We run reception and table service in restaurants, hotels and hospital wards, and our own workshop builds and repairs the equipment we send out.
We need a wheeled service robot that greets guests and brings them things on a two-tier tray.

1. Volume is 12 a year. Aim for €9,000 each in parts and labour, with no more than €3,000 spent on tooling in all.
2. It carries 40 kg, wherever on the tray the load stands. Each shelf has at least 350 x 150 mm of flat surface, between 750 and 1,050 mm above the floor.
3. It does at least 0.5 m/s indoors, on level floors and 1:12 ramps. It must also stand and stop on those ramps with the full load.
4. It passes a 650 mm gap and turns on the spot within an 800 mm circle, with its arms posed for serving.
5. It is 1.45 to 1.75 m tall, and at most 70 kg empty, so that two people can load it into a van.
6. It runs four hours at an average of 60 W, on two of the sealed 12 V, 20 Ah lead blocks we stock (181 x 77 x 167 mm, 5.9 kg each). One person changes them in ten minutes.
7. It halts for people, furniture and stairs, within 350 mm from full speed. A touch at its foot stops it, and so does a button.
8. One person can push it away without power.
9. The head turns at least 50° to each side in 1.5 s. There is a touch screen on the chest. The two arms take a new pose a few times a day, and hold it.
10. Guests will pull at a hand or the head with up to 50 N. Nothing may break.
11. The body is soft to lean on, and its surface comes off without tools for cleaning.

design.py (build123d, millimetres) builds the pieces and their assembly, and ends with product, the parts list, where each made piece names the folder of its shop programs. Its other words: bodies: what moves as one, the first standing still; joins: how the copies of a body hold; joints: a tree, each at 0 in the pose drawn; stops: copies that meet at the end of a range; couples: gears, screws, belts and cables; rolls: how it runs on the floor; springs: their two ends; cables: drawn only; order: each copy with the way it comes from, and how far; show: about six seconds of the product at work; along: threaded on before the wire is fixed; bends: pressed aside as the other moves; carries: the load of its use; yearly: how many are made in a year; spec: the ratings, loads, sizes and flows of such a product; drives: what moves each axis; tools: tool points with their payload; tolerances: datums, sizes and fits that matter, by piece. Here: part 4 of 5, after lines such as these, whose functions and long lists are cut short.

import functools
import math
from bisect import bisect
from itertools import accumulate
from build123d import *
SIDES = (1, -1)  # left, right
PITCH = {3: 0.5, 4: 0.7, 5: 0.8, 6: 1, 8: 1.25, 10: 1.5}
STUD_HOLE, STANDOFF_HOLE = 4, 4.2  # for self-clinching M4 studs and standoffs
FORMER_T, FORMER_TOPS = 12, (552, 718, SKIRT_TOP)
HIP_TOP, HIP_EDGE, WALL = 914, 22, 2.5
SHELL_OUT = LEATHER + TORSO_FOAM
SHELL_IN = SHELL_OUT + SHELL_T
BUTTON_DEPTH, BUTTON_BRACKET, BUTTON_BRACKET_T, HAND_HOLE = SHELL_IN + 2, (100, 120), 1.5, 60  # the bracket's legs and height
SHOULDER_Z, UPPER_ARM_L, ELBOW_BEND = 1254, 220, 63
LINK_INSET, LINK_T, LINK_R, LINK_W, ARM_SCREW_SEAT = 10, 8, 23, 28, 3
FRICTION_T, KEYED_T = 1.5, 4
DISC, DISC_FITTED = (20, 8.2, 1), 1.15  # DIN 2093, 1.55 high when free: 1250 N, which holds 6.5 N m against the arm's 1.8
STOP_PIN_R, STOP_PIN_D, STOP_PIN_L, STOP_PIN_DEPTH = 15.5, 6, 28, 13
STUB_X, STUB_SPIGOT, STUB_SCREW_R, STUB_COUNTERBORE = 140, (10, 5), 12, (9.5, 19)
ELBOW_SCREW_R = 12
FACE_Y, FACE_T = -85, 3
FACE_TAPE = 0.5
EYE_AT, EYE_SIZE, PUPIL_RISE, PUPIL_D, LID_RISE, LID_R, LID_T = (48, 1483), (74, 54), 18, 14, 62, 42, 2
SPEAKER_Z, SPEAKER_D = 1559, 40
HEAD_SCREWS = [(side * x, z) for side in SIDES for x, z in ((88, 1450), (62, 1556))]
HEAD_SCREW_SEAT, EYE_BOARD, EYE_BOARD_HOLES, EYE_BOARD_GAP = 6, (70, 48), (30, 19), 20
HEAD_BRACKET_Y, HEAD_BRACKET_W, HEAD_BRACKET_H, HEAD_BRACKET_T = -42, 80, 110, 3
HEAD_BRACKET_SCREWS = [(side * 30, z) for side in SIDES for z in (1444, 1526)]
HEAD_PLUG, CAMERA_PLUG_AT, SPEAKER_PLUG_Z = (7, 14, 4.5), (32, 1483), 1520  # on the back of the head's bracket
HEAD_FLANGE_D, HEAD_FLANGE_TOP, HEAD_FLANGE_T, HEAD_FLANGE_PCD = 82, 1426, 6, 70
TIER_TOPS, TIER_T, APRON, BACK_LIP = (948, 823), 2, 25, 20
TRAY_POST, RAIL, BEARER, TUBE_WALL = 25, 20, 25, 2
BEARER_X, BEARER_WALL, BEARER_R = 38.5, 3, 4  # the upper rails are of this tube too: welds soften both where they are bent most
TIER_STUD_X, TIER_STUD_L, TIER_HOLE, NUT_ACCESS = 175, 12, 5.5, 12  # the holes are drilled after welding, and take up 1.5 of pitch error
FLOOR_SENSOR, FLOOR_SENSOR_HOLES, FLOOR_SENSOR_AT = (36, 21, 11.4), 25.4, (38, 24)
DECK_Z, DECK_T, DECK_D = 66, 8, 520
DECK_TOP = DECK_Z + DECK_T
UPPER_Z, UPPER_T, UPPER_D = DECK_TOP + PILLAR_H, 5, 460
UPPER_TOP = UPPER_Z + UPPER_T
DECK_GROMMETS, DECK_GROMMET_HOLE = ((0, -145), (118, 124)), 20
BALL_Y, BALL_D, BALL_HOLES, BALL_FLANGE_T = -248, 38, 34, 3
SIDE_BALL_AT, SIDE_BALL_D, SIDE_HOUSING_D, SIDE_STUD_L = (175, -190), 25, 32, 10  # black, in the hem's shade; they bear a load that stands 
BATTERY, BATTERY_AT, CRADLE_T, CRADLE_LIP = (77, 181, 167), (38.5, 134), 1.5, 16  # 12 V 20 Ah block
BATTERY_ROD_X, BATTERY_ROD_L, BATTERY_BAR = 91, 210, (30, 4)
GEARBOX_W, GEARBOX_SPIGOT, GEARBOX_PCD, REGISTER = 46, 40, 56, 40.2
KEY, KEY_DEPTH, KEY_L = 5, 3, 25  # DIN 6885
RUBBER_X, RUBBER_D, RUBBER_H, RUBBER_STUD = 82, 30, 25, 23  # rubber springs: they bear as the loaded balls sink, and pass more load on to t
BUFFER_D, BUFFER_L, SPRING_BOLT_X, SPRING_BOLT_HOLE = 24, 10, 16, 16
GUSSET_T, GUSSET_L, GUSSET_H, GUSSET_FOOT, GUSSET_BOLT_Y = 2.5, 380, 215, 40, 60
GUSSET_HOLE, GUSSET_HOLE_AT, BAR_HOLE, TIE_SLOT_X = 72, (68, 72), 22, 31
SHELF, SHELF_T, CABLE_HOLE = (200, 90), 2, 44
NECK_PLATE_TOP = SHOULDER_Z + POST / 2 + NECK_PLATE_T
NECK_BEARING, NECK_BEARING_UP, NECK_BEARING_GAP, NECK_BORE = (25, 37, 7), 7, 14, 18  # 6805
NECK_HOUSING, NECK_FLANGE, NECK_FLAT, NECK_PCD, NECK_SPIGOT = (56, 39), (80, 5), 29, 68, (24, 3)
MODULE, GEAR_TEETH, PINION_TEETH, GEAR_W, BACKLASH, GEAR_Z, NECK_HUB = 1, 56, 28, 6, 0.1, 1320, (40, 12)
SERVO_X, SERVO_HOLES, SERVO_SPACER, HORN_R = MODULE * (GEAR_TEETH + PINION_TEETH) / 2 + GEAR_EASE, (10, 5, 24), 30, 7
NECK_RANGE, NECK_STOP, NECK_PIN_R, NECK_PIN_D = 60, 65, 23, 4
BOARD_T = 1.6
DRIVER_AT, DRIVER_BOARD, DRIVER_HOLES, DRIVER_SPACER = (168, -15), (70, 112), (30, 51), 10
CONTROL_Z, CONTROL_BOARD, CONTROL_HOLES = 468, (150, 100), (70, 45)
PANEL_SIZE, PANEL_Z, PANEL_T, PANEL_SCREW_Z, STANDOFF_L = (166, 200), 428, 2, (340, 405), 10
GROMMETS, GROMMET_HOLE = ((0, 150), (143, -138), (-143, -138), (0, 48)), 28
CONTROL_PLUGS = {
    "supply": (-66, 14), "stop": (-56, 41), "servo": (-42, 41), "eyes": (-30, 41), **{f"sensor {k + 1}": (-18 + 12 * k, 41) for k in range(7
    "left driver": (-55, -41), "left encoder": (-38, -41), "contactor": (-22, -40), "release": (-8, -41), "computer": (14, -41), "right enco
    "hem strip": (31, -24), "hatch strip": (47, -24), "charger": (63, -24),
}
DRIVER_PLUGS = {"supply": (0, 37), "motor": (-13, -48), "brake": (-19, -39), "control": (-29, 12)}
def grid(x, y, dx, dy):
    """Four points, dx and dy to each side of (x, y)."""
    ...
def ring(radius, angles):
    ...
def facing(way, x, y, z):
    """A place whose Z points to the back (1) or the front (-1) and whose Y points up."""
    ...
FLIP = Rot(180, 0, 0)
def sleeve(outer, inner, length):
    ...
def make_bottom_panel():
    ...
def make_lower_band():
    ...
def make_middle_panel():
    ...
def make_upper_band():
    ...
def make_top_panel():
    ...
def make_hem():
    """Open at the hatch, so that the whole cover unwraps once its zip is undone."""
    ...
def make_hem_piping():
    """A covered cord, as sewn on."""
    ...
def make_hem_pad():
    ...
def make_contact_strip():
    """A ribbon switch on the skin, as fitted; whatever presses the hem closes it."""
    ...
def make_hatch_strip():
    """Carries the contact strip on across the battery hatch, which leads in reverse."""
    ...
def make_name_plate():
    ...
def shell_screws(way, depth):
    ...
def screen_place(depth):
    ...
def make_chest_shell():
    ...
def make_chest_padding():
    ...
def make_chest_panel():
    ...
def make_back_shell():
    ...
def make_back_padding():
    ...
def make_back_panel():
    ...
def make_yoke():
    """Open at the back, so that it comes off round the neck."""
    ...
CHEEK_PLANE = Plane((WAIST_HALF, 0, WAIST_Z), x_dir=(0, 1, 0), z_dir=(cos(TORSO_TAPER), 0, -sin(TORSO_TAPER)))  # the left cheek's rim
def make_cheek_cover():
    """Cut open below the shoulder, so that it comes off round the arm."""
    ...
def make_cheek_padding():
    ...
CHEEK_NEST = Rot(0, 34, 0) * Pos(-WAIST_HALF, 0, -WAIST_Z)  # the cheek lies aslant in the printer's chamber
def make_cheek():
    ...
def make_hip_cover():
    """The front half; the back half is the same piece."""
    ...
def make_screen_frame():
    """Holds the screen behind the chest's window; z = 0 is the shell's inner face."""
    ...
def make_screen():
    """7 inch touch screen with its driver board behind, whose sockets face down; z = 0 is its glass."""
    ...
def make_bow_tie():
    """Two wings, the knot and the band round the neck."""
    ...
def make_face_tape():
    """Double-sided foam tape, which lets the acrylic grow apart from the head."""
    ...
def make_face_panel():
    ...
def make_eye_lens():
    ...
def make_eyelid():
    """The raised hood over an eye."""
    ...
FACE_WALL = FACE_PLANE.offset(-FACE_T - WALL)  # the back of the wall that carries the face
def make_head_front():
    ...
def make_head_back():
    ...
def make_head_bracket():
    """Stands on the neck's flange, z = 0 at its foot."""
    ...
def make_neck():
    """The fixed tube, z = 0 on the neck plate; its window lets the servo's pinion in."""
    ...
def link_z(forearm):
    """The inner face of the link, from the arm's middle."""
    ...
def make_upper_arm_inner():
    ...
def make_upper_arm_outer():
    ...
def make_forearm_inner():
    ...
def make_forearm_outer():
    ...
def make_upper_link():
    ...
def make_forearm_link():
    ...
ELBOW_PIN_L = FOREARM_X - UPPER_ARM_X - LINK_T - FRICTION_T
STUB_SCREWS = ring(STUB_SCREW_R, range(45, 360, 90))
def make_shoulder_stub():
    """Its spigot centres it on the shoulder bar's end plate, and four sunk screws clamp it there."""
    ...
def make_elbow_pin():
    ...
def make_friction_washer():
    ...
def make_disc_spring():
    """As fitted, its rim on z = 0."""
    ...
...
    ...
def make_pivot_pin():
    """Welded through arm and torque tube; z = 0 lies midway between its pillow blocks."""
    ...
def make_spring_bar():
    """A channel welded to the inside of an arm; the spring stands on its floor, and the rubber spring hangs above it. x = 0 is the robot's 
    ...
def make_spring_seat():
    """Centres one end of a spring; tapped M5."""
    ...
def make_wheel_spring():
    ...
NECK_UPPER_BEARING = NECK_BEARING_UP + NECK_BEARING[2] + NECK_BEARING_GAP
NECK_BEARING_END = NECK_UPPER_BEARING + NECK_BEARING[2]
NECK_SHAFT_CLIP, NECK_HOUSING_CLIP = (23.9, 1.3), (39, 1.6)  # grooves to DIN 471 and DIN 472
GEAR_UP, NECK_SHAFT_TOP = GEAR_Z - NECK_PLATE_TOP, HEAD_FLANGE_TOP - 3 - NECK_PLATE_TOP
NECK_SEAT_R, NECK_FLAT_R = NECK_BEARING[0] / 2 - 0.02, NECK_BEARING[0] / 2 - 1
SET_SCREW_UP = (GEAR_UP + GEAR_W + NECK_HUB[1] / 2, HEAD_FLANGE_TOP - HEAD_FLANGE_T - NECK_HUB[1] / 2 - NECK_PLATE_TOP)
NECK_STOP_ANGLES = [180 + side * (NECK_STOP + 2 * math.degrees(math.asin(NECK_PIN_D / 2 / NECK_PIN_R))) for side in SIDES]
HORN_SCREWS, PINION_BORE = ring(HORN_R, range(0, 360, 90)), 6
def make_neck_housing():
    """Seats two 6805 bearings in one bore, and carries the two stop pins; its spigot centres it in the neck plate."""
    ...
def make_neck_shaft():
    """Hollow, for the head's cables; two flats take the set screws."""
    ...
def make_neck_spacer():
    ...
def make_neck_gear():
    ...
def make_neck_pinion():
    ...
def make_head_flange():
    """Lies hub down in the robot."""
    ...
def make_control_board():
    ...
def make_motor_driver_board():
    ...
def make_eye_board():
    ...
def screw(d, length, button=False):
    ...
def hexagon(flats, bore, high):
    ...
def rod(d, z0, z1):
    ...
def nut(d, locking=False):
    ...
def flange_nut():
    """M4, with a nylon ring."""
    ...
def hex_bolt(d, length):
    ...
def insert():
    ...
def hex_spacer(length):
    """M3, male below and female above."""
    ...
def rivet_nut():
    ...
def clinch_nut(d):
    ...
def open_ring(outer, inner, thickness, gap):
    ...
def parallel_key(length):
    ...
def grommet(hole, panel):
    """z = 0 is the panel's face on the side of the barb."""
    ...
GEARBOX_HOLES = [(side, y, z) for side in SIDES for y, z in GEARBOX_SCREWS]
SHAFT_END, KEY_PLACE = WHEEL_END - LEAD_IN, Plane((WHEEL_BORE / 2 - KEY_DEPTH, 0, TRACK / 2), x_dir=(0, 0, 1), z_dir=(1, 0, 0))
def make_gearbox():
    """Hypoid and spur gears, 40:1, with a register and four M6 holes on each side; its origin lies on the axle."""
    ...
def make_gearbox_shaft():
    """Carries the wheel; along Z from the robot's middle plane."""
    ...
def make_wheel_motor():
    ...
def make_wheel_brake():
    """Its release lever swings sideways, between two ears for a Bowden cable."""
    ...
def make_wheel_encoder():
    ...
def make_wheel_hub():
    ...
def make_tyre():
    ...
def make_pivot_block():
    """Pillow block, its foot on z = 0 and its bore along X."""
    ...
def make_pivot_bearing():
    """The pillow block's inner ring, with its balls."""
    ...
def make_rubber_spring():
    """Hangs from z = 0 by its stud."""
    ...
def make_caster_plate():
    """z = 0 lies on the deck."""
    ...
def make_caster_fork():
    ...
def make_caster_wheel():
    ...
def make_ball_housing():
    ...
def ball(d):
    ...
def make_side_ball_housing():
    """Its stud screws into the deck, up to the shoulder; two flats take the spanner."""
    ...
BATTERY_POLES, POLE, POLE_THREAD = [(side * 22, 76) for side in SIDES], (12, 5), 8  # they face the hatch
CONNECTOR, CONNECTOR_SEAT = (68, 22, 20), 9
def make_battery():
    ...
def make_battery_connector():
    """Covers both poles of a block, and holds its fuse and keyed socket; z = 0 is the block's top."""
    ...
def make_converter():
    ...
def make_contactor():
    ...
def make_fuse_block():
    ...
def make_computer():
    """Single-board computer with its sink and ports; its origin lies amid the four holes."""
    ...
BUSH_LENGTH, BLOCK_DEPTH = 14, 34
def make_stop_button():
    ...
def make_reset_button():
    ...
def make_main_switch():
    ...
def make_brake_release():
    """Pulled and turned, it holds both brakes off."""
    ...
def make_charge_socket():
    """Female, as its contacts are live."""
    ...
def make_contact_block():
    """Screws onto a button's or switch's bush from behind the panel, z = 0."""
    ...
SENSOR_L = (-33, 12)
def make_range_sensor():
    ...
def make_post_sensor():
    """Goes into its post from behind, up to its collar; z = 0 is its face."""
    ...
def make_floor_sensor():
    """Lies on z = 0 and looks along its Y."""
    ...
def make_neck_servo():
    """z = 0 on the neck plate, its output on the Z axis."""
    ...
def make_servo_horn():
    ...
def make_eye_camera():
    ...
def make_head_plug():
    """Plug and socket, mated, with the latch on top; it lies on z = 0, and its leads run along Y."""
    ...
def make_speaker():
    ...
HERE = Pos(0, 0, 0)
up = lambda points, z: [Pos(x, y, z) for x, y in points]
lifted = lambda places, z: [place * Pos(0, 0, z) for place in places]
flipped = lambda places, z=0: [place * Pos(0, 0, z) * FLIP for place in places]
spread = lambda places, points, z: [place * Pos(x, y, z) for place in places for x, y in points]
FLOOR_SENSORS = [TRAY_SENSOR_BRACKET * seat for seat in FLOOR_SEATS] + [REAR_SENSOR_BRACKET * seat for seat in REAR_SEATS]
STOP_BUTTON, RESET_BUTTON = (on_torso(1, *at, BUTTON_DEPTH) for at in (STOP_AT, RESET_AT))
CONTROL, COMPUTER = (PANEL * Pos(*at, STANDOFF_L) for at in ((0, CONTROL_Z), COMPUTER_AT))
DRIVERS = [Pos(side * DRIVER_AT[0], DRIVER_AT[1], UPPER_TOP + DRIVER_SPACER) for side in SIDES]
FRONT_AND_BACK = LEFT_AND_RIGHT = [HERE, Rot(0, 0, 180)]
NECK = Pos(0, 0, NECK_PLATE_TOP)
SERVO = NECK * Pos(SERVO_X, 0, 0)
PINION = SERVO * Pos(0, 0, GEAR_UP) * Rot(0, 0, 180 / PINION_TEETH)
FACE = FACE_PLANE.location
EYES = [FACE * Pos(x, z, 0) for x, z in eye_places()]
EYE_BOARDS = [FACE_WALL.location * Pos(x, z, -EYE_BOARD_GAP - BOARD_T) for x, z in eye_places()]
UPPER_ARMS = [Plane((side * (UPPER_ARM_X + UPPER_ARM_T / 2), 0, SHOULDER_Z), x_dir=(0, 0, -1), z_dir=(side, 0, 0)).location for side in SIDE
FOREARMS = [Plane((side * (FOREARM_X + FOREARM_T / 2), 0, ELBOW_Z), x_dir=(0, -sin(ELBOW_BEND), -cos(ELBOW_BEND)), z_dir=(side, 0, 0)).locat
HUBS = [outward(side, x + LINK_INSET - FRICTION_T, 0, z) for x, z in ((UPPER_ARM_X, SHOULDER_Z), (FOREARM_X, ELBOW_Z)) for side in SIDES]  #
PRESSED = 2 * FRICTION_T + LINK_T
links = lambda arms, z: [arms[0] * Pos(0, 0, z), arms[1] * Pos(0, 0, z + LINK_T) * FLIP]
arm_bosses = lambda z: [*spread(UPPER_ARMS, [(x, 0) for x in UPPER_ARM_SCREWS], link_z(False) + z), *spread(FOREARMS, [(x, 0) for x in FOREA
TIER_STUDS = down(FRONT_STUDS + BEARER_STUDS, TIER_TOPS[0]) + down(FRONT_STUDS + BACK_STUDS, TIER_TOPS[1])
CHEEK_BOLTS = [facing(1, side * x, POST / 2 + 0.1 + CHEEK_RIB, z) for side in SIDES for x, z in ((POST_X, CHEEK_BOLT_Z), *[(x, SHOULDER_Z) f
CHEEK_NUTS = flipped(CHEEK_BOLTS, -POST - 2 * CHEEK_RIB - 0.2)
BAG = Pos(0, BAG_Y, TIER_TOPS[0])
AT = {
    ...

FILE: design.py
    "Upper tier": [Pos(0, 0, TIER_TOPS[0] - TIER_T)],
    "Lower tier": [Pos(0, 0, TIER_TOPS[1] - TIER_T)],
    "Tier stud": TIER_STUDS,
    "Tier nut": lifted(TIER_STUDS[:4], TIER_T + BEARER_WALL) + lifted(TIER_STUDS[4:], TIER_T + TUBE_WALL),
    "Neck housing": [NECK],
    "Neck bearing outer": [NECK * Pos(0, 0, z) for z in (NECK_BEARING_UP, NECK_UPPER_BEARING)],
    "Neck spacer": lifted([NECK], NECK_BEARING_UP + NECK_BEARING[2]),
    "Neck housing circlip": lifted([NECK], NECK_BEARING_END + 0.05),
    "Neck shaft": [NECK],
    "Neck shaft circlip": lifted([NECK], NECK_BEARING_UP - 1.25),
    "Neck stop pin": spread([NECK], ring(NECK_PIN_R, NECK_STOP_ANGLES), NECK_HOUSING[1] - GEAR_W) + spread([NECK], [(-NECK_PIN_R, 0)], GEAR_UP - GEAR_W),
    "Neck gear": lifted([NECK], GEAR_UP),
    "Head flange": [Pos(0, 0, HEAD_FLANGE_TOP) * FLIP],
    "Neck set screw, thread lock": [NECK * Pos(-NECK_FLAT_R - 8, 0, z) * Rot(0, -90, 0) for z in SET_SCREW_UP],
    "Neck screw": spread([NECK], NECK_HOUSING_SCREWS, NECK_FLANGE[1]) + spread([NECK], NECK_PLATE_TAPS[4][4:], 4.5),
    "Servo spacer": spread([NECK], SERVO_SCREWS, 0),
    "Neck servo": [SERVO],
    "Servo horn": [PINION * Pos(0, 0, -GEAR_UP)],
    "Servo screw, thread lock": spread([NECK], SERVO_SCREWS, SERVO_SPACER + 2.5),
    "Neck pinion": [PINION],
    "Pinion screw, thread lock": spread([PINION], HORN_SCREWS, GEAR_W),
    "Neck": [NECK],
    "Cheek": [turn * CHEEK_NEST.inverse() for turn in LEFT_AND_RIGHT],
    "Cheek padding": [turn * CHEEK_PLANE.location for turn in LEFT_AND_RIGHT],
    "Cheek cover": [turn * CHEEK_PLANE.location for turn in LEFT_AND_RIGHT],
    "Cheek washer": CHEEK_BOLTS + CHEEK_NUTS,
    "Cheek bolt": lifted(CHEEK_BOLTS, 1.6),
    "Cheek nut": lifted(CHEEK_NUTS, 1.6),
    "Chest shell": [HERE],
    "Chest padding": [HERE],
    "Chest panel": [HERE],
    "Back shell": [HERE],
    "Back padding": [HERE],
    "Back panel": [HERE],
    "Yoke": [HERE],
    "Shell screw": shell_screws(-1, SHELL_OUT) + shell_screws(1, SHELL_OUT),
    "Screen": [screen_place(0)],
    "Screen frame": [screen_place(SHELL_IN)],
    "Stop button": [STOP_BUTTON],
    "Stop button block": lifted([STOP_BUTTON], -BUTTON_BRACKET_T),
    "Reset button": [RESET_BUTTON],
    "Reset button block": lifted([RESET_BUTTON], -BUTTON_BRACKET_T),
    "Bow tie": [HERE],
    "Head bracket": [Pos(0, 0, HEAD_FLANGE_TOP)],
    "Head flange screw, thread lock": up(HEAD_FLANGE_SCREWS, HEAD_FLANGE_TOP + HEAD_BRACKET_T),
    "Camera plug": [facing(1, side * CAMERA_PLUG_AT[0], HEAD_BRACKET_Y + HEAD_BRACKET_T, CAMERA_PLUG_AT[1]) for side in SIDES],
    "Speaker plug": [facing(1, 0, HEAD_BRACKET_Y + HEAD_BRACKET_T, SPEAKER_PLUG_Z)],
    "Head front": [HERE],
    "Head back": [HERE],
    "Head insert": [facing(1, x, 0, z) for x, z in HEAD_SCREWS] + [facing(1, x, HEAD_BRACKET_Y, z) for x, z in HEAD_BRACKET_SCREWS],
    "Head screw": [facing(1, x, HEAD_SCREW_SEAT, z) for x, z in HEAD_SCREWS],
    "Head bracket screw": [facing(1, x, HEAD_BRACKET_Y + HEAD_BRACKET_T, z) for x, z in HEAD_BRACKET_SCREWS],
    "Face tape": lifted([FACE], -FACE_T - FACE_TAPE),
    "Face panel": lifted([FACE], -FACE_T),
    "Eye lens": lifted(EYES, -FACE_T),
    "Eyelid": EYES,
    "Eye camera": spread(EYES, [(0, PUPIL_RISE - 2)], 0),
    "Eye board": EYE_BOARDS,
    "Eye board screw": flipped(spread(EYE_BOARDS, grid(0, 0, *EYE_BOARD_HOLES), 0)),
    "Speaker": [FACE_WALL.location * Pos(0, SPEAKER_Z, 0)],
    "Shoulder stub": HUBS[:2],
    "Stub screw, thread lock": spread(HUBS[:2], STUB_SCREWS, -STUB_COUNTERBORE[1]),
    "Elbow pin": HUBS[2:],
    "Elbow screw, thread lock": flipped(spread(HUBS[2:], [(0, side * ELBOW_SCREW_R) for side in SIDES], -ELBOW_PIN_L - LINK_T)),
    "Arm stop pin": spread(HUBS, [(STOP_PIN_R, 0)], -STOP_PIN_DEPTH),
    "Friction washer": HUBS + lifted(HUBS, FRICTION_T + LINK_T),
    "Keyed washer": lifted(HUBS, PRESSED),
    "Disc spring": flipped(HUBS, PRESSED + KEYED_T + DISC_FITTED) + lifted(HUBS, PRESSED + KEYED_T + DISC_FITTED),
    "Arm nut": lifted(HUBS, PRESSED + KEYED_T + 2 * DISC_FITTED),
    "Upper link": links(UPPER_ARMS, link_z(False)),
    "Forearm link": links(FOREARMS, link_z(True)),
    "Upper arm inner": UPPER_ARMS,
    "Upper arm outer": UPPER_ARMS,
    "Forearm inner": FOREARMS,
    "Forearm outer": FOREARMS,
    "Arm insert": arm_bosses(0),
    "Arm screw": arm_bosses(LINK_T + ARM_SCREW_SEAT),
    "Bag": [BAG],
    "Bag plate": [BAG * BAG_PLATE_PLACE],
}
AT["Neck bearing inner"] = AT["Neck bearing outer"]


def copies(piece, places):
    return [place * piece for place in places]


if __name__ == "__main__":
    assembly = Compound(children=[
        *copies(make_base_deck(), AT["Base deck"]),  # Base deck
        *copies(make_ball_housing(), AT["Ball caster housing"]),  # Ball caster housing
        *copies(ball(BALL_D), AT["Caster ball"]),  # Caster ball
        *copies(make_side_ball_housing(), AT["Side caster housing, thread lock"]),  # Side caster housing, thread lock
        *copies(ball(SIDE_BALL_D), AT["Side caster ball"]),  # Side caster ball
        *copies(make_caster_plate(), AT["Caster plate"]),  # Caster plate
        *copies(make_caster_fork(), AT["Caster fork"]),  # Caster fork
        *copies(make_caster_wheel(), AT["Caster wheel"]),  # Caster wheel
        *copies(screw(5, 10, button=True), AT["Caster screw, thread lock"]),  # Caster screw, thread lock
        *copies(grommet(DECK_GROMMET_HOLE, DECK_T), AT["Deck grommet"]),  # Deck grommet
        *copies(make_swing_arm(), AT["Swing arm"]),  # Swing arm
        *copies(make_torque_tube(), AT["Torque tube"]),  # Torque tube
        *copies(make_pivot_pin(), AT["Pivot pin"]),  # Pivot pin
        *copies(make_spring_bar(), AT["Spring bar"]),  # Spring bar
        *copies(make_gearbox(), AT["Gearbox"]),  # Gearbox
        *copies(make_wheel_motor(), AT["Wheel motor"]),  # Wheel motor
        *copies(make_wheel_brake(), AT["Wheel brake"]),  # Wheel brake
        *copies(make_wheel_encoder(), AT["Wheel encoder"]),  # Wheel encoder
        *copies(make_gearbox_shaft(), AT["Gearbox shaft"]),  # Gearbox shaft
        *copies(screw(6, 16), AT["Gearbox screw, thread lock"]),  # Gearbox screw, thread lock
        *copies(parallel_key(KEY_L), AT["Wheel key"]),  # Wheel key
        *copies(make_wheel_hub(), AT["Wheel hub"]),  # Wheel hub
        *copies(make_tyre(), AT["Tyre"]),  # Tyre
        *copies(sleeve(22, 6.6, 2), AT["Wheel washer"]),  # Wheel washer
        *copies(screw(6, 12, button=True), AT["Wheel screw, thread lock"]),  # Wheel screw, thread lock
        *copies(make_pivot_block(), AT["Pivot block"]),  # Pivot block
        *copies(make_pivot_bearing(), AT["Pivot bearing"]),  # Pivot bearing
        *copies(screw(6, 14), AT["Block screw, thread lock"]),  # Block screw, thread lock
        *copies(make_spring_seat(), AT["Spring seat"]),  # Spring seat
        *copies(screw(5, 16, button=True), AT["Seat screw, thread lock"]),  # Seat screw, thread lock
        *copies(make_wheel_spring(), AT["Wheel spring"]),  # Wheel spring
        *copies(make_rubber_spring(), AT["Rubber spring"]),  # Rubber spring
        *copies(nut(8), AT["Rubber spring nut"]),  # Rubber spring nut
        *copies(hex_bolt(8, 100), AT["Spring bolt"]),  # Spring bolt
        *copies(nut(8), AT["Spring bolt nut"]),  # Spring bolt nut
        *copies(sleeve(BUFFER_D, 7.9, BUFFER_L), AT["Rubber buffer"]),  # Rubber buffer
        *copies(sleeve(24, 8.4, 2), AT["Spring washer"]),  # Spring washer
        *copies(nut(8, locking=True), AT["Spring nut"]),  # Spring nut
        *copies(make_battery_cradle(), AT["Battery cradle"]),  # Battery cradle
        *copies(rod(6, -BATTERY_ROD_L, 0), AT["Battery rod"]),  # Battery rod
        *copies(nut(6), AT["Battery rod nut"]),  # Battery rod nut
        *copies(make_battery(), AT["Battery"]),  # Battery
        *copies(make_battery_connector(), AT["Battery connector"]),  # Battery connector
        *copies(screw(5, 10, button=True), AT["Battery connector screw"]),  # Battery connector screw
        *copies(make_battery_pad(), AT["Battery pad"]),  # Battery pad
        *copies(make_battery_bar(), AT["Battery bar"]),  # Battery bar
        *copies(make_battery_stop(), AT["Battery stop"]),  # Battery stop
        *copies(screw(5, 10), AT["Battery stop screw"]),  # Battery stop screw
        *copies(make_pillar(), AT["Pillar"]),  # Pillar
        *copies(make_counterweight(), AT["Counterweight"]),  # Counterweight
        *copies(screw(8, 20), AT["Pillar screw, thread lock"]),  # Pillar screw, thread lock
        *copies(make_upper_deck(), AT["Upper deck"]),  # Upper deck
        *copies(grommet(GROMMET_HOLE, UPPER_T), AT["Grommet"]),  # Grommet
        *copies(make_skin_bracket(), AT["Skin bracket"]),  # Skin bracket
        *copies(clinch_nut(4), AT["Bracket nut"]),  # Bracket nut
        *copies(screw(4, 8, button=True), AT["Skin bracket screw"]),  # Skin bracket screw
        *copies(make_sensor_bracket(), AT["Sensor bracket"]),  # Sensor bracket
        *copies(screw(4, 8, button=True), AT["Sensor bracket screw"]),  # Sensor bracket screw
        *copies(make_tray_sensor_bracket(), AT["Tray sensor bracket"]),  # Tray sensor bracket
        *copies(screw(4, 10, button=True), AT["Tray sensor screw"]),  # Tray sensor screw
        *copies(make_rear_sensor_bracket(), AT["Rear sensor bracket"]),  # Rear sensor bracket
        *copies(screw(2.9, 9.5, button=True), AT["Rear sensor screw"]),  # Rear sensor screw
        *copies(make_floor_sensor(), AT["Floor sensor"]),  # Floor sensor
        *copies(screw(3, 8, button=True), AT["Floor sensor screw"]),  # Floor sensor screw
        *copies(make_range_sensor(), AT["Range sensor"]),  # Range sensor
        *copies(hexagon(24, 18, 4), AT["Sensor nut"]),  # Sensor nut
        *copies(make_mast_post(), AT["Mast post"]),  # Mast post
        *copies(make_post_sleeve(), AT["Post sleeve"]),  # Post sleeve
        *copies(make_mast_gusset(), AT["Mast gusset"]),  # Mast gusset
        *copies(make_former_shelf(), AT["Former shelf"]),  # Former shelf
        *copies(make_shoulder_bar(), AT["Shoulder bar"]),  # Shoulder bar
        *copies(make_bar_end_plate(), AT["Bar end plate"]),  # Bar end plate
        *copies(make_neck_plate(), AT["Neck plate"]),  # Neck plate
        *copies(make_button_bracket(), AT["Button bracket"]),  # Button bracket
        *copies(grommet(CABLE_HOLE, SHELF_T), AT["Shelf grommet"]),  # Shelf grommet
        *copies(grommet(GUSSET_HOLE, GUSSET_T), AT["Gusset grommet"]),  # Gusset grommet
        *copies(grommet(BAR_HOLE, TUBE_WALL), AT["Bar grommet"]),  # Bar grommet
        *copies(clinch_nut(5), AT["Shelf nut"]),  # Shelf nut
        *copies(screw(8, 20), AT["Mast screw"]),  # Mast screw
        *copies(nut(8, locking=True), AT["Mast nut"]),  # Mast nut
        *copies(make_electronics_panel(), AT["Electronics panel"]),  # Electronics panel
        *copies(screw(4, 10, button=True), AT["Panel screw"]),  # Panel screw
        *copies(sleeve(STANDOFF_HOLE, 3, STANDOFF_L), AT["Control standoff"]),  # Control standoff
        *copies(sleeve(STANDOFF_HOLE, 2.5, STANDOFF_L), AT["Computer standoff"]),  # Computer standoff
        *copies(make_control_board(), AT["Control board"]),  # Control board
        *copies(make_computer(), AT["Computer"]),  # Computer
        *copies(screw(2.5, 6, button=True), AT["Computer screw"]),  # Computer screw
        *copies(hex_spacer(DRIVER_SPACER), AT["Driver spacer"]),  # Driver spacer
        *copies(make_motor_driver_board(), AT["Motor driver board"]),  # Motor driver board
        *copies(screw(3, 6, button=True), AT["Board screw"]),  # Board screw
        *copies(make_converter(), AT["Converter 12 V"]),  # Converter 12 V
        *copies(make_converter(), AT["Converter 5 V"]),  # Converter 5 V
        *copies(make_contactor(), AT["Contactor"]),  # Contactor
        *copies(make_fuse_block(), AT["Fuse block"]),  # Fuse block
        *copies(make_switch_panel(), AT["Switch panel"]),  # Switch panel
        *copies(screw(4, 8, button=True), AT["Unit screw"]),  # Unit screw
        *copies(make_brake_release(), AT["Brake release"]),  # Brake release
        *copies(make_main_switch(), AT["Main switch"]),  # Main switch
        *copies(make_contact_block(), AT["Main switch block"]),  # Main switch block
        *copies(make_charge_socket(), AT["Charge socket"]),  # Charge socket
        *copies(hexagon(27, 22, 5), AT["Panel nut"]),  # Panel nut
        *copies(make_low_former(), AT["Low former"]),  # Low former
        *copies(make_middle_former(), AT["Middle former"]),  # Middle former
        *copies(make_top_former(), AT["Top former"]),  # Top former
        *copies(sleeve(10, 5.3, 1), AT["Former washer"]),  # Former washer
        *copies(screw(5, 20, button=True), AT["Former screw"]),  # Former screw
        *copies(make_skirt_skin(), AT["Skirt skin"]),  # Skirt skin
        *copies(sleeve(9, 4.3, 0.5), AT["Wave washer"]),  # Wave washer
        *copies(screw(4, 8, button=True), AT["Skin screw"]),  # Skin screw
        *copies(screw(2.9, 13, button=True), AT["Rim screw"]),  # Rim screw
        *copies(rivet_nut(), AT["Rivet nut"]),  # Rivet nut
        *copies(make_skirt_padding(), AT["Skirt padding"]),  # Skirt padding

        *copies(make_contact_strip(), AT["Contact strip"]),  # Contact strip
        *copies(make_hem_pad(), AT["Hem pad"]),  # Hem pad
        *copies(make_hem(), AT["Hem"]),  # Hem
        *copies(make_hem_piping(), AT["Hem piping"]),  # Hem piping
        *copies(make_bottom_panel(), AT["Bottom panel"]),  # Bottom panel
        *copies(make_lower_band(), AT["Lower band"]),  # Lower band
        *copies(make_middle_panel(), AT["Middle panel"]),  # Middle panel
        *copies(make_upper_band(), AT["Upper band"]),  # Upper band
        *copies(make_top_panel(), AT["Top panel"]),  # Top panel
        *copies(make_zip(), AT["Zip"]),  # Zip
        *copies(make_name_plate(), AT["Name plate"]),  # Name plate
        *copies(make_battery_hatch(), AT["Battery hatch"]),  # Battery hatch
        *copies(make_hatch_strip(), AT["Hatch strip"]),  # Hatch strip
        *copies(make_service_hatch(), AT["Service hatch"]),  # Service hatch
        *copies(screw(4, 10, button=True), AT["Hatch screw"]),  # Hatch screw
        *copies(make_hip_cover(), AT["Hip cover"]),  # Hip cover
        *copies(screw(5, 50), AT["Hip screw"]),  # Hip screw
        *copies(make_tray_post(), AT["Tray post"]),  # Tray post
        *copies(make_sensor_post(), AT["Sensor post"]),  # Sensor post
        *copies(make_post_sensor(), AT["Post sensor"]),  # Post sensor
        *copies(make_post_cap(), AT["Post cap"]),  # Post cap
        *copies(make_tray_rail(), AT["Tray rail"]),  # Tray rail
        *copies(make_upper_rail(), AT["Upper rail"]),  # Upper rail
        *copies(make_sensor_rail(), AT["Sensor rail"]),  # Sensor rail
        *copies(make_tray_bearer(), AT["Tray bearer"]),  # Tray bearer
        *copies(make_knee_plate(), AT["Knee plate"]),  # Knee plate
        *copies(screw(8, 50), AT["Knee bolt"]),  # Knee bolt
        *copies(sleeve(16, 8.4, 1.6), AT["Knee washer"]),  # Knee washer
        *copies(nut(8, locking=True), AT["Knee nut"]),  # Knee nut
        *copies(make_upper_tier(), AT["Upper tier"]),  # Upper tier
        *copies(make_lower_tier(), AT["Lower tier"]),  # Lower tier
        *copies(rod(4, 0, TIER_STUD_L), AT["Tier stud"]),  # Tier stud
        *copies(flange_nut(), AT["Tier nut"]),  # Tier nut
        *copies(make_neck_housing(), AT["Neck housing"]),  # Neck housing
        *copies(sleeve(NECK_BEARING[1], 28.9, NECK_BEARING[2]), AT["Neck bearing outer"]),  # Neck bearing outer
        *copies(sleeve(28.8, NECK_BEARING[0], NECK_BEARING[2]), AT["Neck bearing inner"]),  # Neck bearing inner
        *copies(make_neck_spacer(), AT["Neck spacer"]),  # Neck spacer
        *copies(open_ring(NECK_HOUSING_CLIP[0], 32.4, 1.5, 8), AT["Neck housing circlip"]),  # Neck housing circlip
        *copies(make_neck_shaft(), AT["Neck shaft"]),  # Neck shaft
        *copies(open_ring(30, NECK_SHAFT_CLIP[0], 1.2, 4), AT["Neck shaft circlip"]),  # Neck shaft circlip
        *copies(rod(NECK_PIN_D, 0, 2 * GEAR_W), AT["Neck stop pin"]),  # Neck stop pin
        *copies(make_neck_gear(), AT["Neck gear"]),  # Neck gear
        *copies(make_head_flange(), AT["Head flange"]),  # Head flange
        *copies(rod(5, -8, 0), AT["Neck set screw, thread lock"]),  # Neck set screw, thread lock
        *copies(screw(4, 10), AT["Neck screw"]),  # Neck screw
        *copies(hex_spacer(SERVO_SPACER), AT["Servo spacer"]),  # Servo spacer
        *copies(make_neck_servo(), AT["Neck servo"]),  # Neck servo
        *copies(make_servo_horn(), AT["Servo horn"]),  # Servo horn
        *copies(screw(3, 8, button=True), AT["Servo screw, thread lock"]),  # Servo screw, thread lock
        *copies(make_neck_pinion(), AT["Neck pinion"]),  # Neck pinion
        *copies(screw(3, 10, button=True), AT["Pinion screw, thread lock"]),  # Pinion screw, thread lock
        *copies(make_neck(), AT["Neck"]),  # Neck
        *copies(make_cheek(), AT["Cheek"]),  # Cheek
        *copies(make_cheek_padding(), AT["Cheek padding"]),  # Cheek padding
        *copies(make_cheek_cover(), AT["Cheek cover"]),  # Cheek cover
        *copies(sleeve(12, 6.4, 1.6), AT["Cheek washer"]),  # Cheek washer
        *copies(screw(6, 50), AT["Cheek bolt"]),  # Cheek bolt
        *copies(nut(6, locking=True), AT["Cheek nut"]),  # Cheek nut
        *copies(make_chest_shell(), AT["Chest shell"]),  # Chest shell
        *copies(make_chest_padding(), AT["Chest padding"]),  # Chest padding
        *copies(make_chest_panel(), AT["Chest panel"]),  # Chest panel
        *copies(make_back_shell(), AT["Back shell"]),  # Back shell
        *copies(make_back_padding(), AT["Back padding"]),  # Back padding
        *copies(make_back_panel(), AT["Back panel"]),  # Back panel
        *copies(make_yoke(), AT["Yoke"]),  # Yoke
        *copies(screw(2.9, 9.5, button=True), AT["Shell screw"]),  # Shell screw
        *copies(make_screen(), AT["Screen"]),  # Screen
        *copies(make_screen_frame(), AT["Screen frame"]),  # Screen frame
        *copies(make_stop_button(), AT["Stop button"]),  # Stop button
        *copies(make_contact_block(), AT["Stop button block"]),  # Stop button block
        *copies(make_reset_button(), AT["Reset button"]),  # Reset button
        *copies(make_contact_block(), AT["Reset button block"]),  # Reset button block
        *copies(make_bow_tie(), AT["Bow tie"]),  # Bow tie
        *copies(make_head_bracket(), AT["Head bracket"]),  # Head bracket
        *copies(screw(4, 8), AT["Head flange screw, thread lock"]),  # Head flange screw, thread lock
        *copies(make_head_plug(), AT["Camera plug"]),  # Camera plug
        *copies(make_head_plug(), AT["Speaker plug"]),  # Speaker plug
        *copies(make_head_front(), AT["Head front"]),  # Head front
        *copies(make_head_back(), AT["Head back"]),  # Head back
        *copies(insert(), AT["Head insert"]),  # Head insert
        *copies(screw(3, 12), AT["Head screw"]),  # Head screw
        *copies(screw(3, 8, button=True), AT["Head bracket screw"]),  # Head bracket screw
        *copies(make_face_tape(), AT["Face tape"]),  # Face tape
        *copies(make_face_panel(), AT["Face panel"]),  # Face panel
        *copies(make_eye_lens(), AT["Eye lens"]),  # Eye lens
        *copies(make_eyelid(), AT["Eyelid"]),  # Eyelid
        *copies(make_eye_camera(), AT["Eye camera"]),  # Eye camera
        *copies(make_eye_board(), AT["Eye board"]),  # Eye board
        *copies(screw(2.9, 9.5, button=True), AT["Eye board screw"]),  # Eye board screw
        *copies(make_speaker(), AT["Speaker"]),  # Speaker
        *copies(make_shoulder_stub(), AT["Shoulder stub"]),  # Shoulder stub
        *copies(screw(5, 50), AT["Stub screw, thread lock"]),  # Stub screw, thread lock
        *copies(make_elbow_pin(), AT["Elbow pin"]),  # Elbow pin
        *copies(screw(5, 16, button=True), AT["Elbow screw, thread lock"]),  # Elbow screw, thread lock
        *copies(rod(STOP_PIN_D, 0, STOP_PIN_L), AT["Arm stop pin"]),  # Arm stop pin
        *copies(make_friction_washer(), AT["Friction washer"]),  # Friction washer
        *copies(make_keyed_washer(), AT["Keyed washer"]),  # Keyed washer
        *copies(make_disc_spring(), AT["Disc spring"]),  # Disc spring
        *copies(nut(8, locking=True), AT["Arm nut"]),  # Arm nut
        *copies(make_upper_link(), AT["Upper link"]),  # Upper link
        *copies(make_forearm_link(), AT["Forearm link"]),  # Forearm link
        *copies(make_upper_arm_inner(), AT["Upper arm inner"]),  # Upper arm inner
        *copies(make_upper_arm_outer(), AT["Upper arm outer"]),  # Upper arm outer
        *copies(make_forearm_inner(), AT["Forearm inner"]),  # Forearm inner
        *copies(make_forearm_outer(), AT["Forearm outer"]),  # Forearm outer
        *copies(insert(), AT["Arm insert"]),  # Arm insert
        *copies(screw(3, 16), AT["Arm screw"]),  # Arm screw
        *copies(make_bag(), AT["Bag"]),  # Bag
        *copies(make_bag_plate(), AT["Bag plate"]),  # Bag plate
    ])

# ---------------------------------------------------------------- bill of pieces

BLACK, WHITE, BROWN = "#1e2026 plastic", "#e8e6e2 plastic", "#7a4a40 plastic"
GEARMOTOR = "geared DC motor 24 V 100 W with thermostat, right-angle hypoid gear 40:1 that back-drives, 7.5 N m at 75 rpm, keyed shaft 15 for 900 N radial, spring brake 0.12 N m on the motor with release lever, 200 pulse encoder, suppression capacitors and plugs"
PILLOW_BLOCK = "self-aligning pillow block KP002, bore 15, with set screws"
DRIVE_WHEEL = "drive wheel 150 x 36, polyurethane on aluminium, keyed bore 15"
CASTER, BALL_CASTER = "swivel castor 50 mm, 80 kg", "flanged ball castor, ball 38 mm, 150 kg, on disc springs that give 1 mm between 100 and 350 N"
SIDE_CASTER = "ball castor with M8 stud, ball 25 mm, 60 kg, on a wave spring that gives 0.7 mm from 10 N"
SERVO_NAME = "geared servo 5 to 6.8 V, 2 N m stall, 270 degrees, with potentiometer and disc horn"
ISOLATOR = "rotary main switch 24 V 40 A"


def made(name, material, finish):
    return {name: {"folder": name.lower().replace(" ", "_"), "material": material, "finish": finish}}


def bought(name, finish=None, grams=None, **more):
    return {"bought": name, **({"finish": finish, "grams": grams} if finish else {}), **more}


def thread(d, start, end, male=False, pitch=None):
    return {"male": male, "d": d, "pitch": pitch or PITCH[d], "from": start, "to": end}


def rubber_grommet(hole, panel):
    return bought(f"rubber grommet {hole} x {hole - 6} x {panel}", "black rubber", round(hole / 10), material="rubber EPDM")


def dowel(d, length):
    return bought(f"hardened dowel pin ISO 8734 {d}x{length}", "steel", round(d * d * length / 162, 1), material="bearing steel 100Cr6")


def spacer(length):
    return bought(f"hexagon spacer M3x{length}, male-female", "brass", round(length / 5), threads=[thread(3, (0, 0, 0), (0, 0, -4), male=True), thread(3, (0, 0, length), (0, 0, length - 7))])


BUSH_THREAD = [thread(22, (0, 0, 0), (0, 0, -BUSH_LENGTH), male=True, pitch=1.5)]
BLOCK_THREAD = [thread(22, (0, 0, 0), (0, 0, -BUSH_LENGTH), pitch=1.5)]

PIECES = {
    **made("Base deck", "aluminium 6061-T6", "aluminium"),
    "Ball caster housing": bought(BALL_CASTER, "zinc steel", 520),
    "Caster ball": bought(BALL_CASTER, "chrome", 225),
    "Side caster housing, thread lock": bought(SIDE_CASTER, "blackened steel", 170, threads=[thread(8, (0, 0, DECK_Z), (0, 0, DECK_Z + SIDE_STUD_L), male=True)]),
    "Side caster ball": bought(SIDE_CASTER, "blackened steel", 64),
    "Caster plate": bought(CASTER, "zinc steel", 75),
    "Caster fork": bought(CASTER, "zinc steel", 70),
    "Caster wheel": bought(CASTER, "dark grey plastic", 50),
    "Caster screw, thread lock": bought("ISO7380 M5x10"),
    "Deck grommet": rubber_grommet(DECK_GROMMET_HOLE, DECK_T),
    **made("Swing arm", "mild steel S235", "dark grey paint"),
    **made("Torque tube", "mild steel S235", "dark grey paint"),
    **made("Pivot pin", "mild steel S235", "dark grey paint"),
    **made("Spring bar", "mild steel S235", "dark grey paint"),
    "Gearbox": bought(GEARMOTOR, "aluminium", 900, threads=[thread(6, (side * GEARBOX_W / 2, y, z), (side * (GEARBOX_W / 2 - 14), y, z)) for side, y, z in GEARBOX_HOLES]),
    "Wheel motor": bought(GEARMOTOR, "black paint", 1400),
    "Wheel brake": bought(GEARMOTOR, "zinc steel", 400),
    "Wheel encoder": bought(GEARMOTOR, "black plastic", 40),
    "Gearbox shaft": bought(GEARMOTOR, "steel", 190, threads=[thread(6, (0, 0, SHAFT_END), (0, 0, SHAFT_END - 14))]),
    "Gearbox screw, thread lock": bought("ISO4762 M6x16"),
    "Wheel key": bought("parallel key DIN 6885 A 5x5x25", "steel", 5, material="steel C45"),
    "Wheel hub": bought(DRIVE_WHEEL, "aluminium", 420),
    "Tyre": bought(DRIVE_WHEEL, "black rubber", 250, material="TPU"),
    "Wheel washer": bought("washer DIN 440 M6", "zinc steel", 5),
    "Wheel screw, thread lock": bought("ISO7380 M6x12"),
    "Pivot block": bought(PILLOW_BLOCK, "zinc steel", 65),
    "Pivot bearing": bought(PILLOW_BLOCK, "steel", 20),
    "Block screw, thread lock": bought("ISO4762 M6x14"),  # the tips stay under the battery cradle
    **made("Spring seat", "aluminium 6061-T6", "aluminium"),
    "Seat screw, thread lock": bought("ISO7380 M5x16"),
    **made("Wheel spring", "spring steel", "steel"),
    "Rubber spring": bought(f"rubber buffer {RUBBER_D} x {RUBBER_H} with M8 stud {RUBBER_STUD} long, 50 Shore A, 90 N/mm", "black rubber", 35, material="rubber NR", threads=[thread(8, (0, 0, 0), (0, 0, RUBBER_STUD), male=True)]),
    "Rubber spring nut": bought("ISO4032 M8"),
    "Spring bolt": bought("ISO4017 M8x100"),
    "Spring bolt nut": bought("ISO4032 M8"),
    "Rubber buffer": bought("rubber buffer sleeve 24 x 8 x 10", "black rubber", 5, material="rubber NR"),
    "Spring washer": bought("washer ISO 7093 M8", "zinc steel", 6),
    "Spring nut": bought("ISO7040 M8"),
    **made("Battery cradle", "steel DC01", "zinc steel"),
    "Battery rod": bought(f"ROD M6x{BATTERY_ROD_L}"),
    "Battery rod nut": bought("ISO4032 M6"),
    "Battery": bought("sealed lead battery 12 V 20 Ah", "dark grey plastic", 5900, threads=[thread(5, (x, y, BATTERY[2] + POLE[1]), (x, y, BATTERY[2] + POLE[1] - POLE_THREAD)) for x, y in BATTERY_POLES]),
    "Battery connector": bought("insulated T-bar battery connector with fuse 30 A and keyed plug", "red plastic", 45),
    "Battery connector screw": bought("ISO7380 M5x10"),
    **made("Battery pad", "foam", "black plastic"),
    **made("Battery bar", "mild steel S235", "zinc steel"),
    **made("Battery stop", "steel DC01", "zinc steel"),
    "Battery stop screw": bought("ISO4762 M5x10"),
    **made("Pillar", "aluminium 6061-T6", "aluminium"),
    **made("Counterweight", "mild steel S235", "zinc steel"),
    "Pillar screw, thread lock": bought("ISO4762 M8x20"),
    **made("Upper deck", "aluminium 6061-T6", "aluminium"),
    "Grommet": rubber_grommet(GROMMET_HOLE, UPPER_T),
    **made("Skin bracket", "steel DC01", "zinc steel"),
    "Bracket nut": bought("CLINCH M4"),
    "Skin bracket screw": bought("ISO7380 M4x8"),
    **made("Sensor bracket", "steel DC01", "zinc steel"),
    "Sensor bracket screw": bought("ISO7380 M4x8"),
    **made("Tray sensor bracket", "aluminium 5052-H32", "aluminium"),
    "Tray sensor screw": bought("ISO7380 M4x10"),
    **made("Rear sensor bracket", "aluminium 5052-H32", "aluminium"),
    "Rear sensor screw": bought("TAPPING 2.9x9.5"),
    "Floor sensor": bought("laser distance sensor, 1.5 m, 10-30 V, NPN output that conducts while it sees the floor", "black plastic", 15, threads=[thread(3, (*at, 0), (*at, FLOOR_SENSOR[2])) for at in FLOOR_SENSOR_SCREWS]),
    "Floor sensor screw": bought("ISO7380 M3x8"),
    "Range sensor": bought("ultrasonic range sensor M18, 1.3 m, 10-30 V, NPN output", "nickel", 30, threads=[thread(18, (0, 0, SENSOR_L[1]), (0, 0, SENSOR_L[0]), male=True, pitch=1)]),
    "Sensor nut": bought("sensor nut M18x1", "nickel", 8, threads=[thread(18, (0, 0, 0), (0, 0, 4), pitch=1)]),
    **made("Mast post", "mild steel S235", "dark grey paint"),
    **made("Post sleeve", "mild steel S235", "dark grey paint"),
    **made("Mast gusset", "mild steel S235", "dark grey paint"),
    **made("Former shelf", "mild steel S235", "dark grey paint"),
    **made("Shoulder bar", "mild steel S235", "dark grey paint"),
    **made("Bar end plate", "mild steel S235", "dark grey paint"),
    **made("Neck plate", "mild steel S235", "dark grey paint"),
    **made("Button bracket", "steel DC01", "dark grey paint"),
    "Shelf grommet": rubber_grommet(CABLE_HOLE, SHELF_T),
    "Gusset grommet": rubber_grommet(GUSSET_HOLE, GUSSET_T),
    "Bar grommet": rubber_grommet(BAR_HOLE, TUBE_WALL),
    "Shelf nut": bought("CLINCH M5"),
    "Mast screw": bought("ISO4762 M8x20"),
    "Mast nut": bought("ISO7040 M8"),
    **made("Electronics panel", "aluminium 5052-H32", "aluminium"),
    "Panel screw": bought("ISO7380 M4x10"),
    "Control standoff": bought("STANDOFF M3x10"),
    "Computer standoff": bought("STANDOFF M2.5x10"),
    **made("Control board", "FR4", "green plastic"),
    "Computer": bought("single-board computer Raspberry Pi 4 with Wi-Fi, 5 V 6 W", "green plastic", 60),
    "Computer screw": bought("ISO7045 M2.5x6"),
    "Driver spacer": spacer(DRIVER_SPACER),
    **made("Motor driver board", "FR4", "green plastic"),
    "Board screw": bought("ISO7380 M3x6"),
    "Converter 12 V": bought("DC-DC converter 24 V to 12 V 3 A, with under-voltage cut-off", "aluminium", 160),
    "Converter 5 V": bought("DC-DC converter 24 V to 5 V 5 A, with under-voltage cut-off", "aluminium", 160),
    "Contactor": bought("DC contactor 40 A, coil 24 V 3 W, with auxiliary contact", "black plastic", 220),
    "Fuse block": bought("blade fuse block, 5 ways, one of them apart from the common bar, with negative bus", "dark blue plastic", 120),
    **made("Switch panel", "steel DC01", "black paint"),
    "Unit screw": bought("ISO7380 M4x8"),
    "Brake release": bought("locking pull knob with two Bowden cables and NC contact", "yellow plastic", 110, threads=BUSH_THREAD),
    "Main switch": bought(ISOLATOR, "red plastic", 25, threads=BUSH_THREAD),
    "Main switch block": bought("contact block of the main switch, 40 A", "grey plastic", 50, threads=BLOCK_THREAD),
    "Charge socket": bought("charging socket 24 V 5 A, 3 poles, female, with drive inhibit", "nickel", 25, threads=BUSH_THREAD),
    "Panel nut": bought("panel nut M22x1.5", "black plastic", 2, threads=[thread(22, (0, 0, 0), (0, 0, 5), pitch=1.5)]),
    **made("Low former", "plywood", "plywood"),
    **made("Middle former", "plywood", "plywood"),
    **made("Top former", "plywood", "plywood"),
    "Former washer": bought("ISO7089 M5"),
    "Former screw": bought("ISO7380 M5x20"),
    **made("Skirt skin", "ABS", "grey plastic"),
    "Wave washer": bought("DIN137 M4"),
    "Skin screw": bought("ISO7380 M4x8"),
    "Rim screw": bought("TAPPING 2.9x13"),
    "Rivet nut": bought("knurled blind rivet nut M4", "aluminium", 1, threads=[thread(4, (0, 0, 0.8), (0, 0, -9))]),
    **made("Skirt padding", "foam", "#d8cf9a plastic"),
    "Contact strip": bought("ribbon contact strip 19 x 5, 1.45 m, closes at 10 N, four-wire lead, 24 V", "black rubber", 150, material="TPE"),
    **made("Hem pad", "foam", "#d8cf9a plastic"),
    **made("Hem", "leather", BLACK),
    "Hem piping": bought("piping cord 6 mm, covered with faux leather, 1.45 m", BLACK, 20, material="leather"),
    **made("Bottom panel", "leather", BLACK),
    **made("Lower band", "leather", BROWN),
    **made("Middle panel", "leather", WHITE),
    **made("Upper band", "leather", BROWN),
    **made("Top panel", "leather", BLACK),
    "Zip": bought("nylon zip fastener 360 mm", "black plastic", 8, material="fabric"),
    **made("Name plate", "brass C260", "brass"),
    **made("Battery hatch", "aluminium 5052-H32", "black paint"),
    "Hatch strip": bought("ribbon contact strip 19 x 5, 0.24 m, closes at 10 N, four-wire lead, 24 V", "black rubber", 25, material="TPE"),
    **made("Service hatch", "aluminium 5052-H32", "black paint"),
    "Hatch screw": bought("ISO7380 M4x10"),
    **made("Hip cover", "PA12", BLACK),
    "Hip screw": bought("ISO4762 M5x50"),
    **made("Tray post", "aluminium 6061-T6", "black paint"),
    **made("Sensor post", "aluminium 6061-T6", "black paint"),
    "Post sensor": bought("flush ultrasonic range sensor 16 mm, 60 degree beam, 1.5 m, 10-30 V, NPN output", "black plastic", 12),
    "Post cap": bought("tube plug 25 x 25", "black plastic", 3, material="LDPE"),
    **made("Tray rail", "aluminium 6061-T6", "black paint"),
    **made("Upper rail", "aluminium 6061-T6", "black paint"),
    **made("Sensor rail", "aluminium 6061-T6", "black paint"),
    **made("Tray bearer", "aluminium 6061-T6", "black paint"),
    **made("Knee plate", "aluminium 6061-T6", "black paint"),
    "Knee bolt": bought("ISO4762 M8x50"),
    "Knee washer": bought("ISO7089 M8"),
    "Knee nut": bought("ISO7040 M8"),
    **made("Upper tier", "aluminium 5052-H32", "aluminium"),
    **made("Lower tier", "aluminium 5052-H32", "aluminium"),
    "Tier stud": bought(f"STUD M4x{TIER_STUD_L}"),
    "Tier nut": bought("nylon-insert flange nut M4, flange 10", "zinc steel", 1.6, threads=[thread(4, (0, 0, 0), (0, 0, 6))]),
    **made("Neck housing", "aluminium 6061-T6", "aluminium"),
    "Neck bearing outer": bought("BEARING 6805"),
    "Neck bearing inner": bought("BEARING 6805"),
    **made("Neck spacer", "aluminium 6061-T6", "aluminium"),
    "Neck housing circlip": bought("two-turn spiral circlip without lugs, for bore 37 and groove DIN 472", "blackened steel", 4.3, material="spring steel", flexible=True),
    **made("Neck shaft", "aluminium 6061-T6", "aluminium"),
    "Neck shaft circlip": bought("circlip DIN 471 25", "blackened steel", 1.9, material="spring steel", flexible=True),
    "Neck stop pin": dowel(NECK_PIN_D, 2 * GEAR_W),
    **made("Neck gear", "aluminium 6061-T6", "aluminium"),
    **made("Head flange", "aluminium 6061-T6", "aluminium"),
    "Neck set screw, thread lock": bought("ISO4026 M5x8"),
    "Neck screw": bought("ISO4762 M4x10"),
    "Servo spacer": spacer(SERVO_SPACER),
    "Neck servo": bought(SERVO_NAME, "black plastic", 56),
    "Servo horn": bought(SERVO_NAME, "red paint", 6, threads=[thread(3, (x, y, GEAR_UP), (x, y, GEAR_UP - 6)) for x, y in HORN_SCREWS]),
    "Servo screw, thread lock": bought("ISO7380 M3x8"),
    **made("Neck pinion", "free-cutting steel 11SMnPb30", "blackened steel"),
    "Pinion screw, thread lock": bought("ISO7380 M3x10"),
    **made("Neck", "PA12", WHITE),
    **made("Cheek", "PA12", "grey plastic"),
    **made("Cheek padding", "foam", "#d8cf9a plastic"),
    **made("Cheek cover", "leather", BROWN),
    "Cheek washer": bought("ISO7089 M6"),
    "Cheek bolt": bought("ISO4762 M6x50"),
    "Cheek nut": bought("ISO7040 M6"),
    **made("Chest shell", "ABS", "grey plastic"),
    **made("Chest padding", "foam", "#d8cf9a plastic"),
    **made("Chest panel", "leather", WHITE),
    **made("Back shell", "ABS", "grey plastic"),
    **made("Back padding", "foam", "#d8cf9a plastic"),
    **made("Back panel", "leather", BLACK),
    **made("Yoke", "leather", BLACK),
    "Shell screw": bought("TAPPING 2.9x9.5"),
    "Screen": bought("7 inch touch screen with amplifier, HDMI and USB, 12 V 5 W", "#34405a plastic", 260),
    **made("Screen frame", "PA12", "black plastic"),
    "Stop button": bought("emergency stop button, latching, head 40 mm", "red plastic", 35, threads=BUSH_THREAD),
    "Stop button block": bought("contact block, 2 NC", "yellow plastic", 30, threads=BLOCK_THREAD),
    "Reset button": bought("push button 22 mm", "blue plastic", 15, threads=BUSH_THREAD),
    "Reset button block": bought("contact block, 1 NO", "grey plastic", 25, threads=BLOCK_THREAD),
    "Bow tie": bought("satin bow tie with neck band", "#12162a plastic", 25, material="fabric"),
    **made("Head bracket", "aluminium 5052-H32", "aluminium"),
    "Head flange screw, thread lock": bought("ISO4762 M4x8"),
    "Camera plug": bought("keyed wire-to-wire plug and socket, 4 poles, pitch 1.25, on an adhesive base", "white plastic", 1),
    "Speaker plug": bought("keyed wire-to-wire plug and socket, 2 poles, pitch 2, on an adhesive base", "red plastic", 1),
    **made("Head front", "PA12", WHITE),
    **made("Head back", "PA12", WHITE),
    "Head insert": bought("INSERT M3x5"),
    "Head screw": bought("ISO4762 M3x12"),
    "Head bracket screw": bought("ISO7380 M3x8"),
    **made("Face tape", "foam", "black plastic"),
    **made("Face panel", "acrylic", "#46444a plastic"),
    **made("Eye lens", "acrylic", "#e4ecf4 plastic"),
    **made("Eyelid", "acrylic", "#0c0c12 plastic"),
    "Eye camera": bought("barrel camera 14 mm, USB, 5 V, with a 4-pole pigtail", "#24505a plastic", 6),
    **made("Eye board", "FR4", "white plastic"),
    "Eye board screw": bought("TAPPING 2.9x9.5"),
    "Speaker": bought("loudspeaker 40 mm, 4 ohm 3 W", "black plastic", 28),
    **made("Shoulder stub", "aluminium 7075-T6", "black anodised aluminium"),
    "Stub screw, thread lock": bought("ISO4762 M5x50"),
    **made("Elbow pin", "aluminium 7075-T6", "black anodised aluminium"),
    "Elbow screw, thread lock": bought("ISO7380 M5x16"),
    "Arm stop pin": dowel(STOP_PIN_D, STOP_PIN_L),
    **made("Friction washer", "acetal (POM)", "white plastic"),
    **made("Keyed washer", "stainless steel 304", "stainless steel"),
    "Disc spring": bought("disc spring DIN 2093 20 x 8.2 x 1, free height 1.55", "blackened steel", 1.8, material="spring steel"),
    "Arm nut": bought("ISO7040 M8"),
    **made("Upper link", "aluminium 6061-T6", "aluminium"),
    **made("Forearm link", "aluminium 6061-T6", "aluminium"),
    **made("Upper arm inner", "PA12", BLACK),
    **made("Upper arm outer", "PA12", BLACK),
    **made("Forearm inner", "PA12", BLACK),
    **made("Forearm outer", "PA12", BLACK),
    "Arm insert": bought("INSERT M3x5"),
    "Arm screw": bought("ISO4762 M3x16"),
    "Bag": bought("guest's shoulder bag", "#2c2e3a plastic", 900, prop=True),
    "Bag plate": bought("guest's shoulder bag", "gold", 40, prop=True),
}

# ---------------------------------------------------------------- wiring
# Red and black cables are single cores; grey ones are sheathed, and carry their own return. The frame carries no current.
# 24 V, 30 A: two batteries in series, each fused in its connector; main switch; fuse block, whose negative bus takes every return.
# The charging socket reaches the batteries' side of the main switch through a 7.5 A way of its own, so the robot charges switched off.
# 24 V drive rail, 20 A: fuse block, contactor, both motor driver boards. Each has a 10 A fuse and gives its motor 5.5 A; shunts and
# comparators chop the current at 8 A, and the motor's thermostat ends a long stall. Each brake takes 0.4 A through a 1 A fuse; the same
# switch closes a relay in the motor's lead, so a motor that is not enabled is cut off, and pushing the robot feeds nothing back.
# 24 V control rail, 2 A: fuse block, control board; it feeds nine range sensors, four floor sensors, the eye boards and the stop circuit.
# On that board each kind of lead has a kind of socket of its own, with its name beside it: no plug fits another kind's place.
# 5 V, 1 A and 6.5 V, 2 A: regulators on the control board, for its controller and the two encoders, and for the neck servo.
# 5 V, 5 A: converter to the computer, whose USB ports take the two cameras and the screen's touch panel.
# 12 V, 3 A: converter to the screen, whose amplifier drives the speaker from the HDMI lead.
# The leads of cameras and speaker are threaded up the neck by their small ends (7 x 4.5), and meet the face's pigtails on the head's bracket.
# Stop circuit: both NC contacts of the stop button, the brake release's NC contact and the reset button (held by the contactor's own contact)
# lie in series with the contactor's coil and the neck servo's regulator. The gate of the coil's transistor is fed through the contact strips
# of hem and hatch in turn: a touch, a broken lead, or the charger's plug, which ties the socket's third pole to 0 V, drops the coil as well.
# The drive rail is then cut and the control board's buffer lets go of both enable lines, so the motors' relays open and the spring brakes
# close. The controller drops the coil too, when something shows up too near for its ramp, a floor sensor finds no floor, its accelerometer feels a knock, as on the tray, or the encoders show a stall.
# The buttons' leads end on their contact blocks.
# With the brake release pulled the robot can be pushed, with or without power, and cannot drive.

UP, DOWN, FORWARD, BACK, LEFT, RIGHT = (0, 0, 1), (0, 0, -1), (0, -1, 0), (0, 1, 0), (1, 0, 0), (-1, 0, 0)
SIDE_NAMES = ("left", "right")
SWUNG = [f"{side} swing frame" for side in SIDE_NAMES]
RED, DARK, GREY = "red rubber", "black rubber", "grey rubber"


def via(x, y, z, way=None, on="frame"):
    return [on, (x, y, z), way]


def terminal(place, x=0.0, y=0.0, z=0.0, way=UP, on="frame"):
    """A cable's end on a piece; way, in the piece's coordinates, is the direction in which the cable runs there."""
    at = (place * Pos(x, y, z)).position
    return [on, tuple(at), tuple((place * Pos(Vector(x, y, z) + Vector(way))).position - at)]


def cable(d, finish, *points):
    points = [point if isinstance(point, list) else via(*point) for point in points]
    heading = lambda k: tuple((Vector(points[min(k + 1, len(points) - 1)][1]) - Vector(points[max(k - 1, 0)][1])).normalized())
    return {"d": d, "finish": finish, "through": [[on, at, way or heading(k)] for k, (on, at, way) in enumerate(points)]}


def control_plug(name, way=UP):
    return terminal(CONTROL, *CONTROL_PLUGS[name], BOARD_T, way)


def driver_plug(k, name, way=UP, pole=0.0):
    return terminal(DRIVERS[k] * Pos(pole, 0, 0), *DRIVER_PLUGS[name], BOARD_T, way)


def grommet_way(k, dx, dy, way=UP):
    heights = (UPPER_Z - 6, UPPER_TOP + 6)[::way[2]]
    return [via(GROMMETS[k][0] + dx, GROMMETS[k][1] + dy, z, way) for z in heights]


def mast_way(x, y, way=UP):
    """Through the holes of the three shelves and the hip cover."""
    return [via(x, y, z, way) for z in (FORMER_TOPS[0] - 22, FORMER_TOPS[1], HIP_TOP - 8)[::way[2]]]


def neck_way(x, y):
    """Up through the shoulder bar and the hollow neck shaft, which turns round it."""
    return [via(x, y, SHOULDER_Z - 30, UP), via(x, y, NECK_PLATE_TOP, UP), via(x, y, HEAD_FLANGE_TOP + 6, UP, "head")]


def deck_way(k, dx=0.0):
    return [via(DECK_GROMMETS[k][0] + dx, DECK_GROMMETS[k][1], z, UP) for z in (DECK_Z - 6, DECK_TOP + 6)]


def battery_plug(k, side, way):
    return terminal(AT["Battery connector"][k], side * 10, BATTERY_POLES[0][1] - CONNECTOR[1] / 2, 12, way)


def under_bearer(s, lane, plug):
    """Under a bearer, down the mast and over the control board; lane 0 is the outermost of four."""
    inward, gap_z, y = 4.5 * lane, HIP_TOP + 3.5, -7 if lane else -2
    x, under = s * (16.5 - inward), s * (BEARER_X + 9 - inward)
    return [via(under, -140, gap_z, BACK), via(under, -76, gap_z, BACK), (s * (26.5 - inward), -52, gap_z), (x, -22, HIP_TOP + 7), *mast_way(x, y, DOWN)[:2], via(x, y, 556, DOWN),
            via(0.8 * x, 18, 530.5, BACK), (-0.7 * CONTROL_PLUGS[plug][0], 50 + inward, CONTROL_Z + CONTROL_PLUGS[plug][1] + 15), control_plug(plug, DOWN)]


def from_tray(s, lane, plug):
    """Up behind the tray first."""
    return [(s * (80.5 - 4.5 * lane), -168, 868), (s * (55.5 - 4.5 * lane), -168, 905), *under_bearer(s, lane, plug)]


def from_behind(k, plug):
    """From a rear floor sensor, forward under the low former."""
    x, z = -CONTROL_PLUGS[plug][0], CONTROL_Z + CONTROL_PLUGS[plug][1]
    return [terminal(FLOOR_SENSORS[2 + k], z=FLOOR_SENSOR[2]), (SIDES[k] * 76, 148, 514), ((SIDES[k] * 76 + x) / 2, 100, z + 8), control_plug(plug, DOWN)]
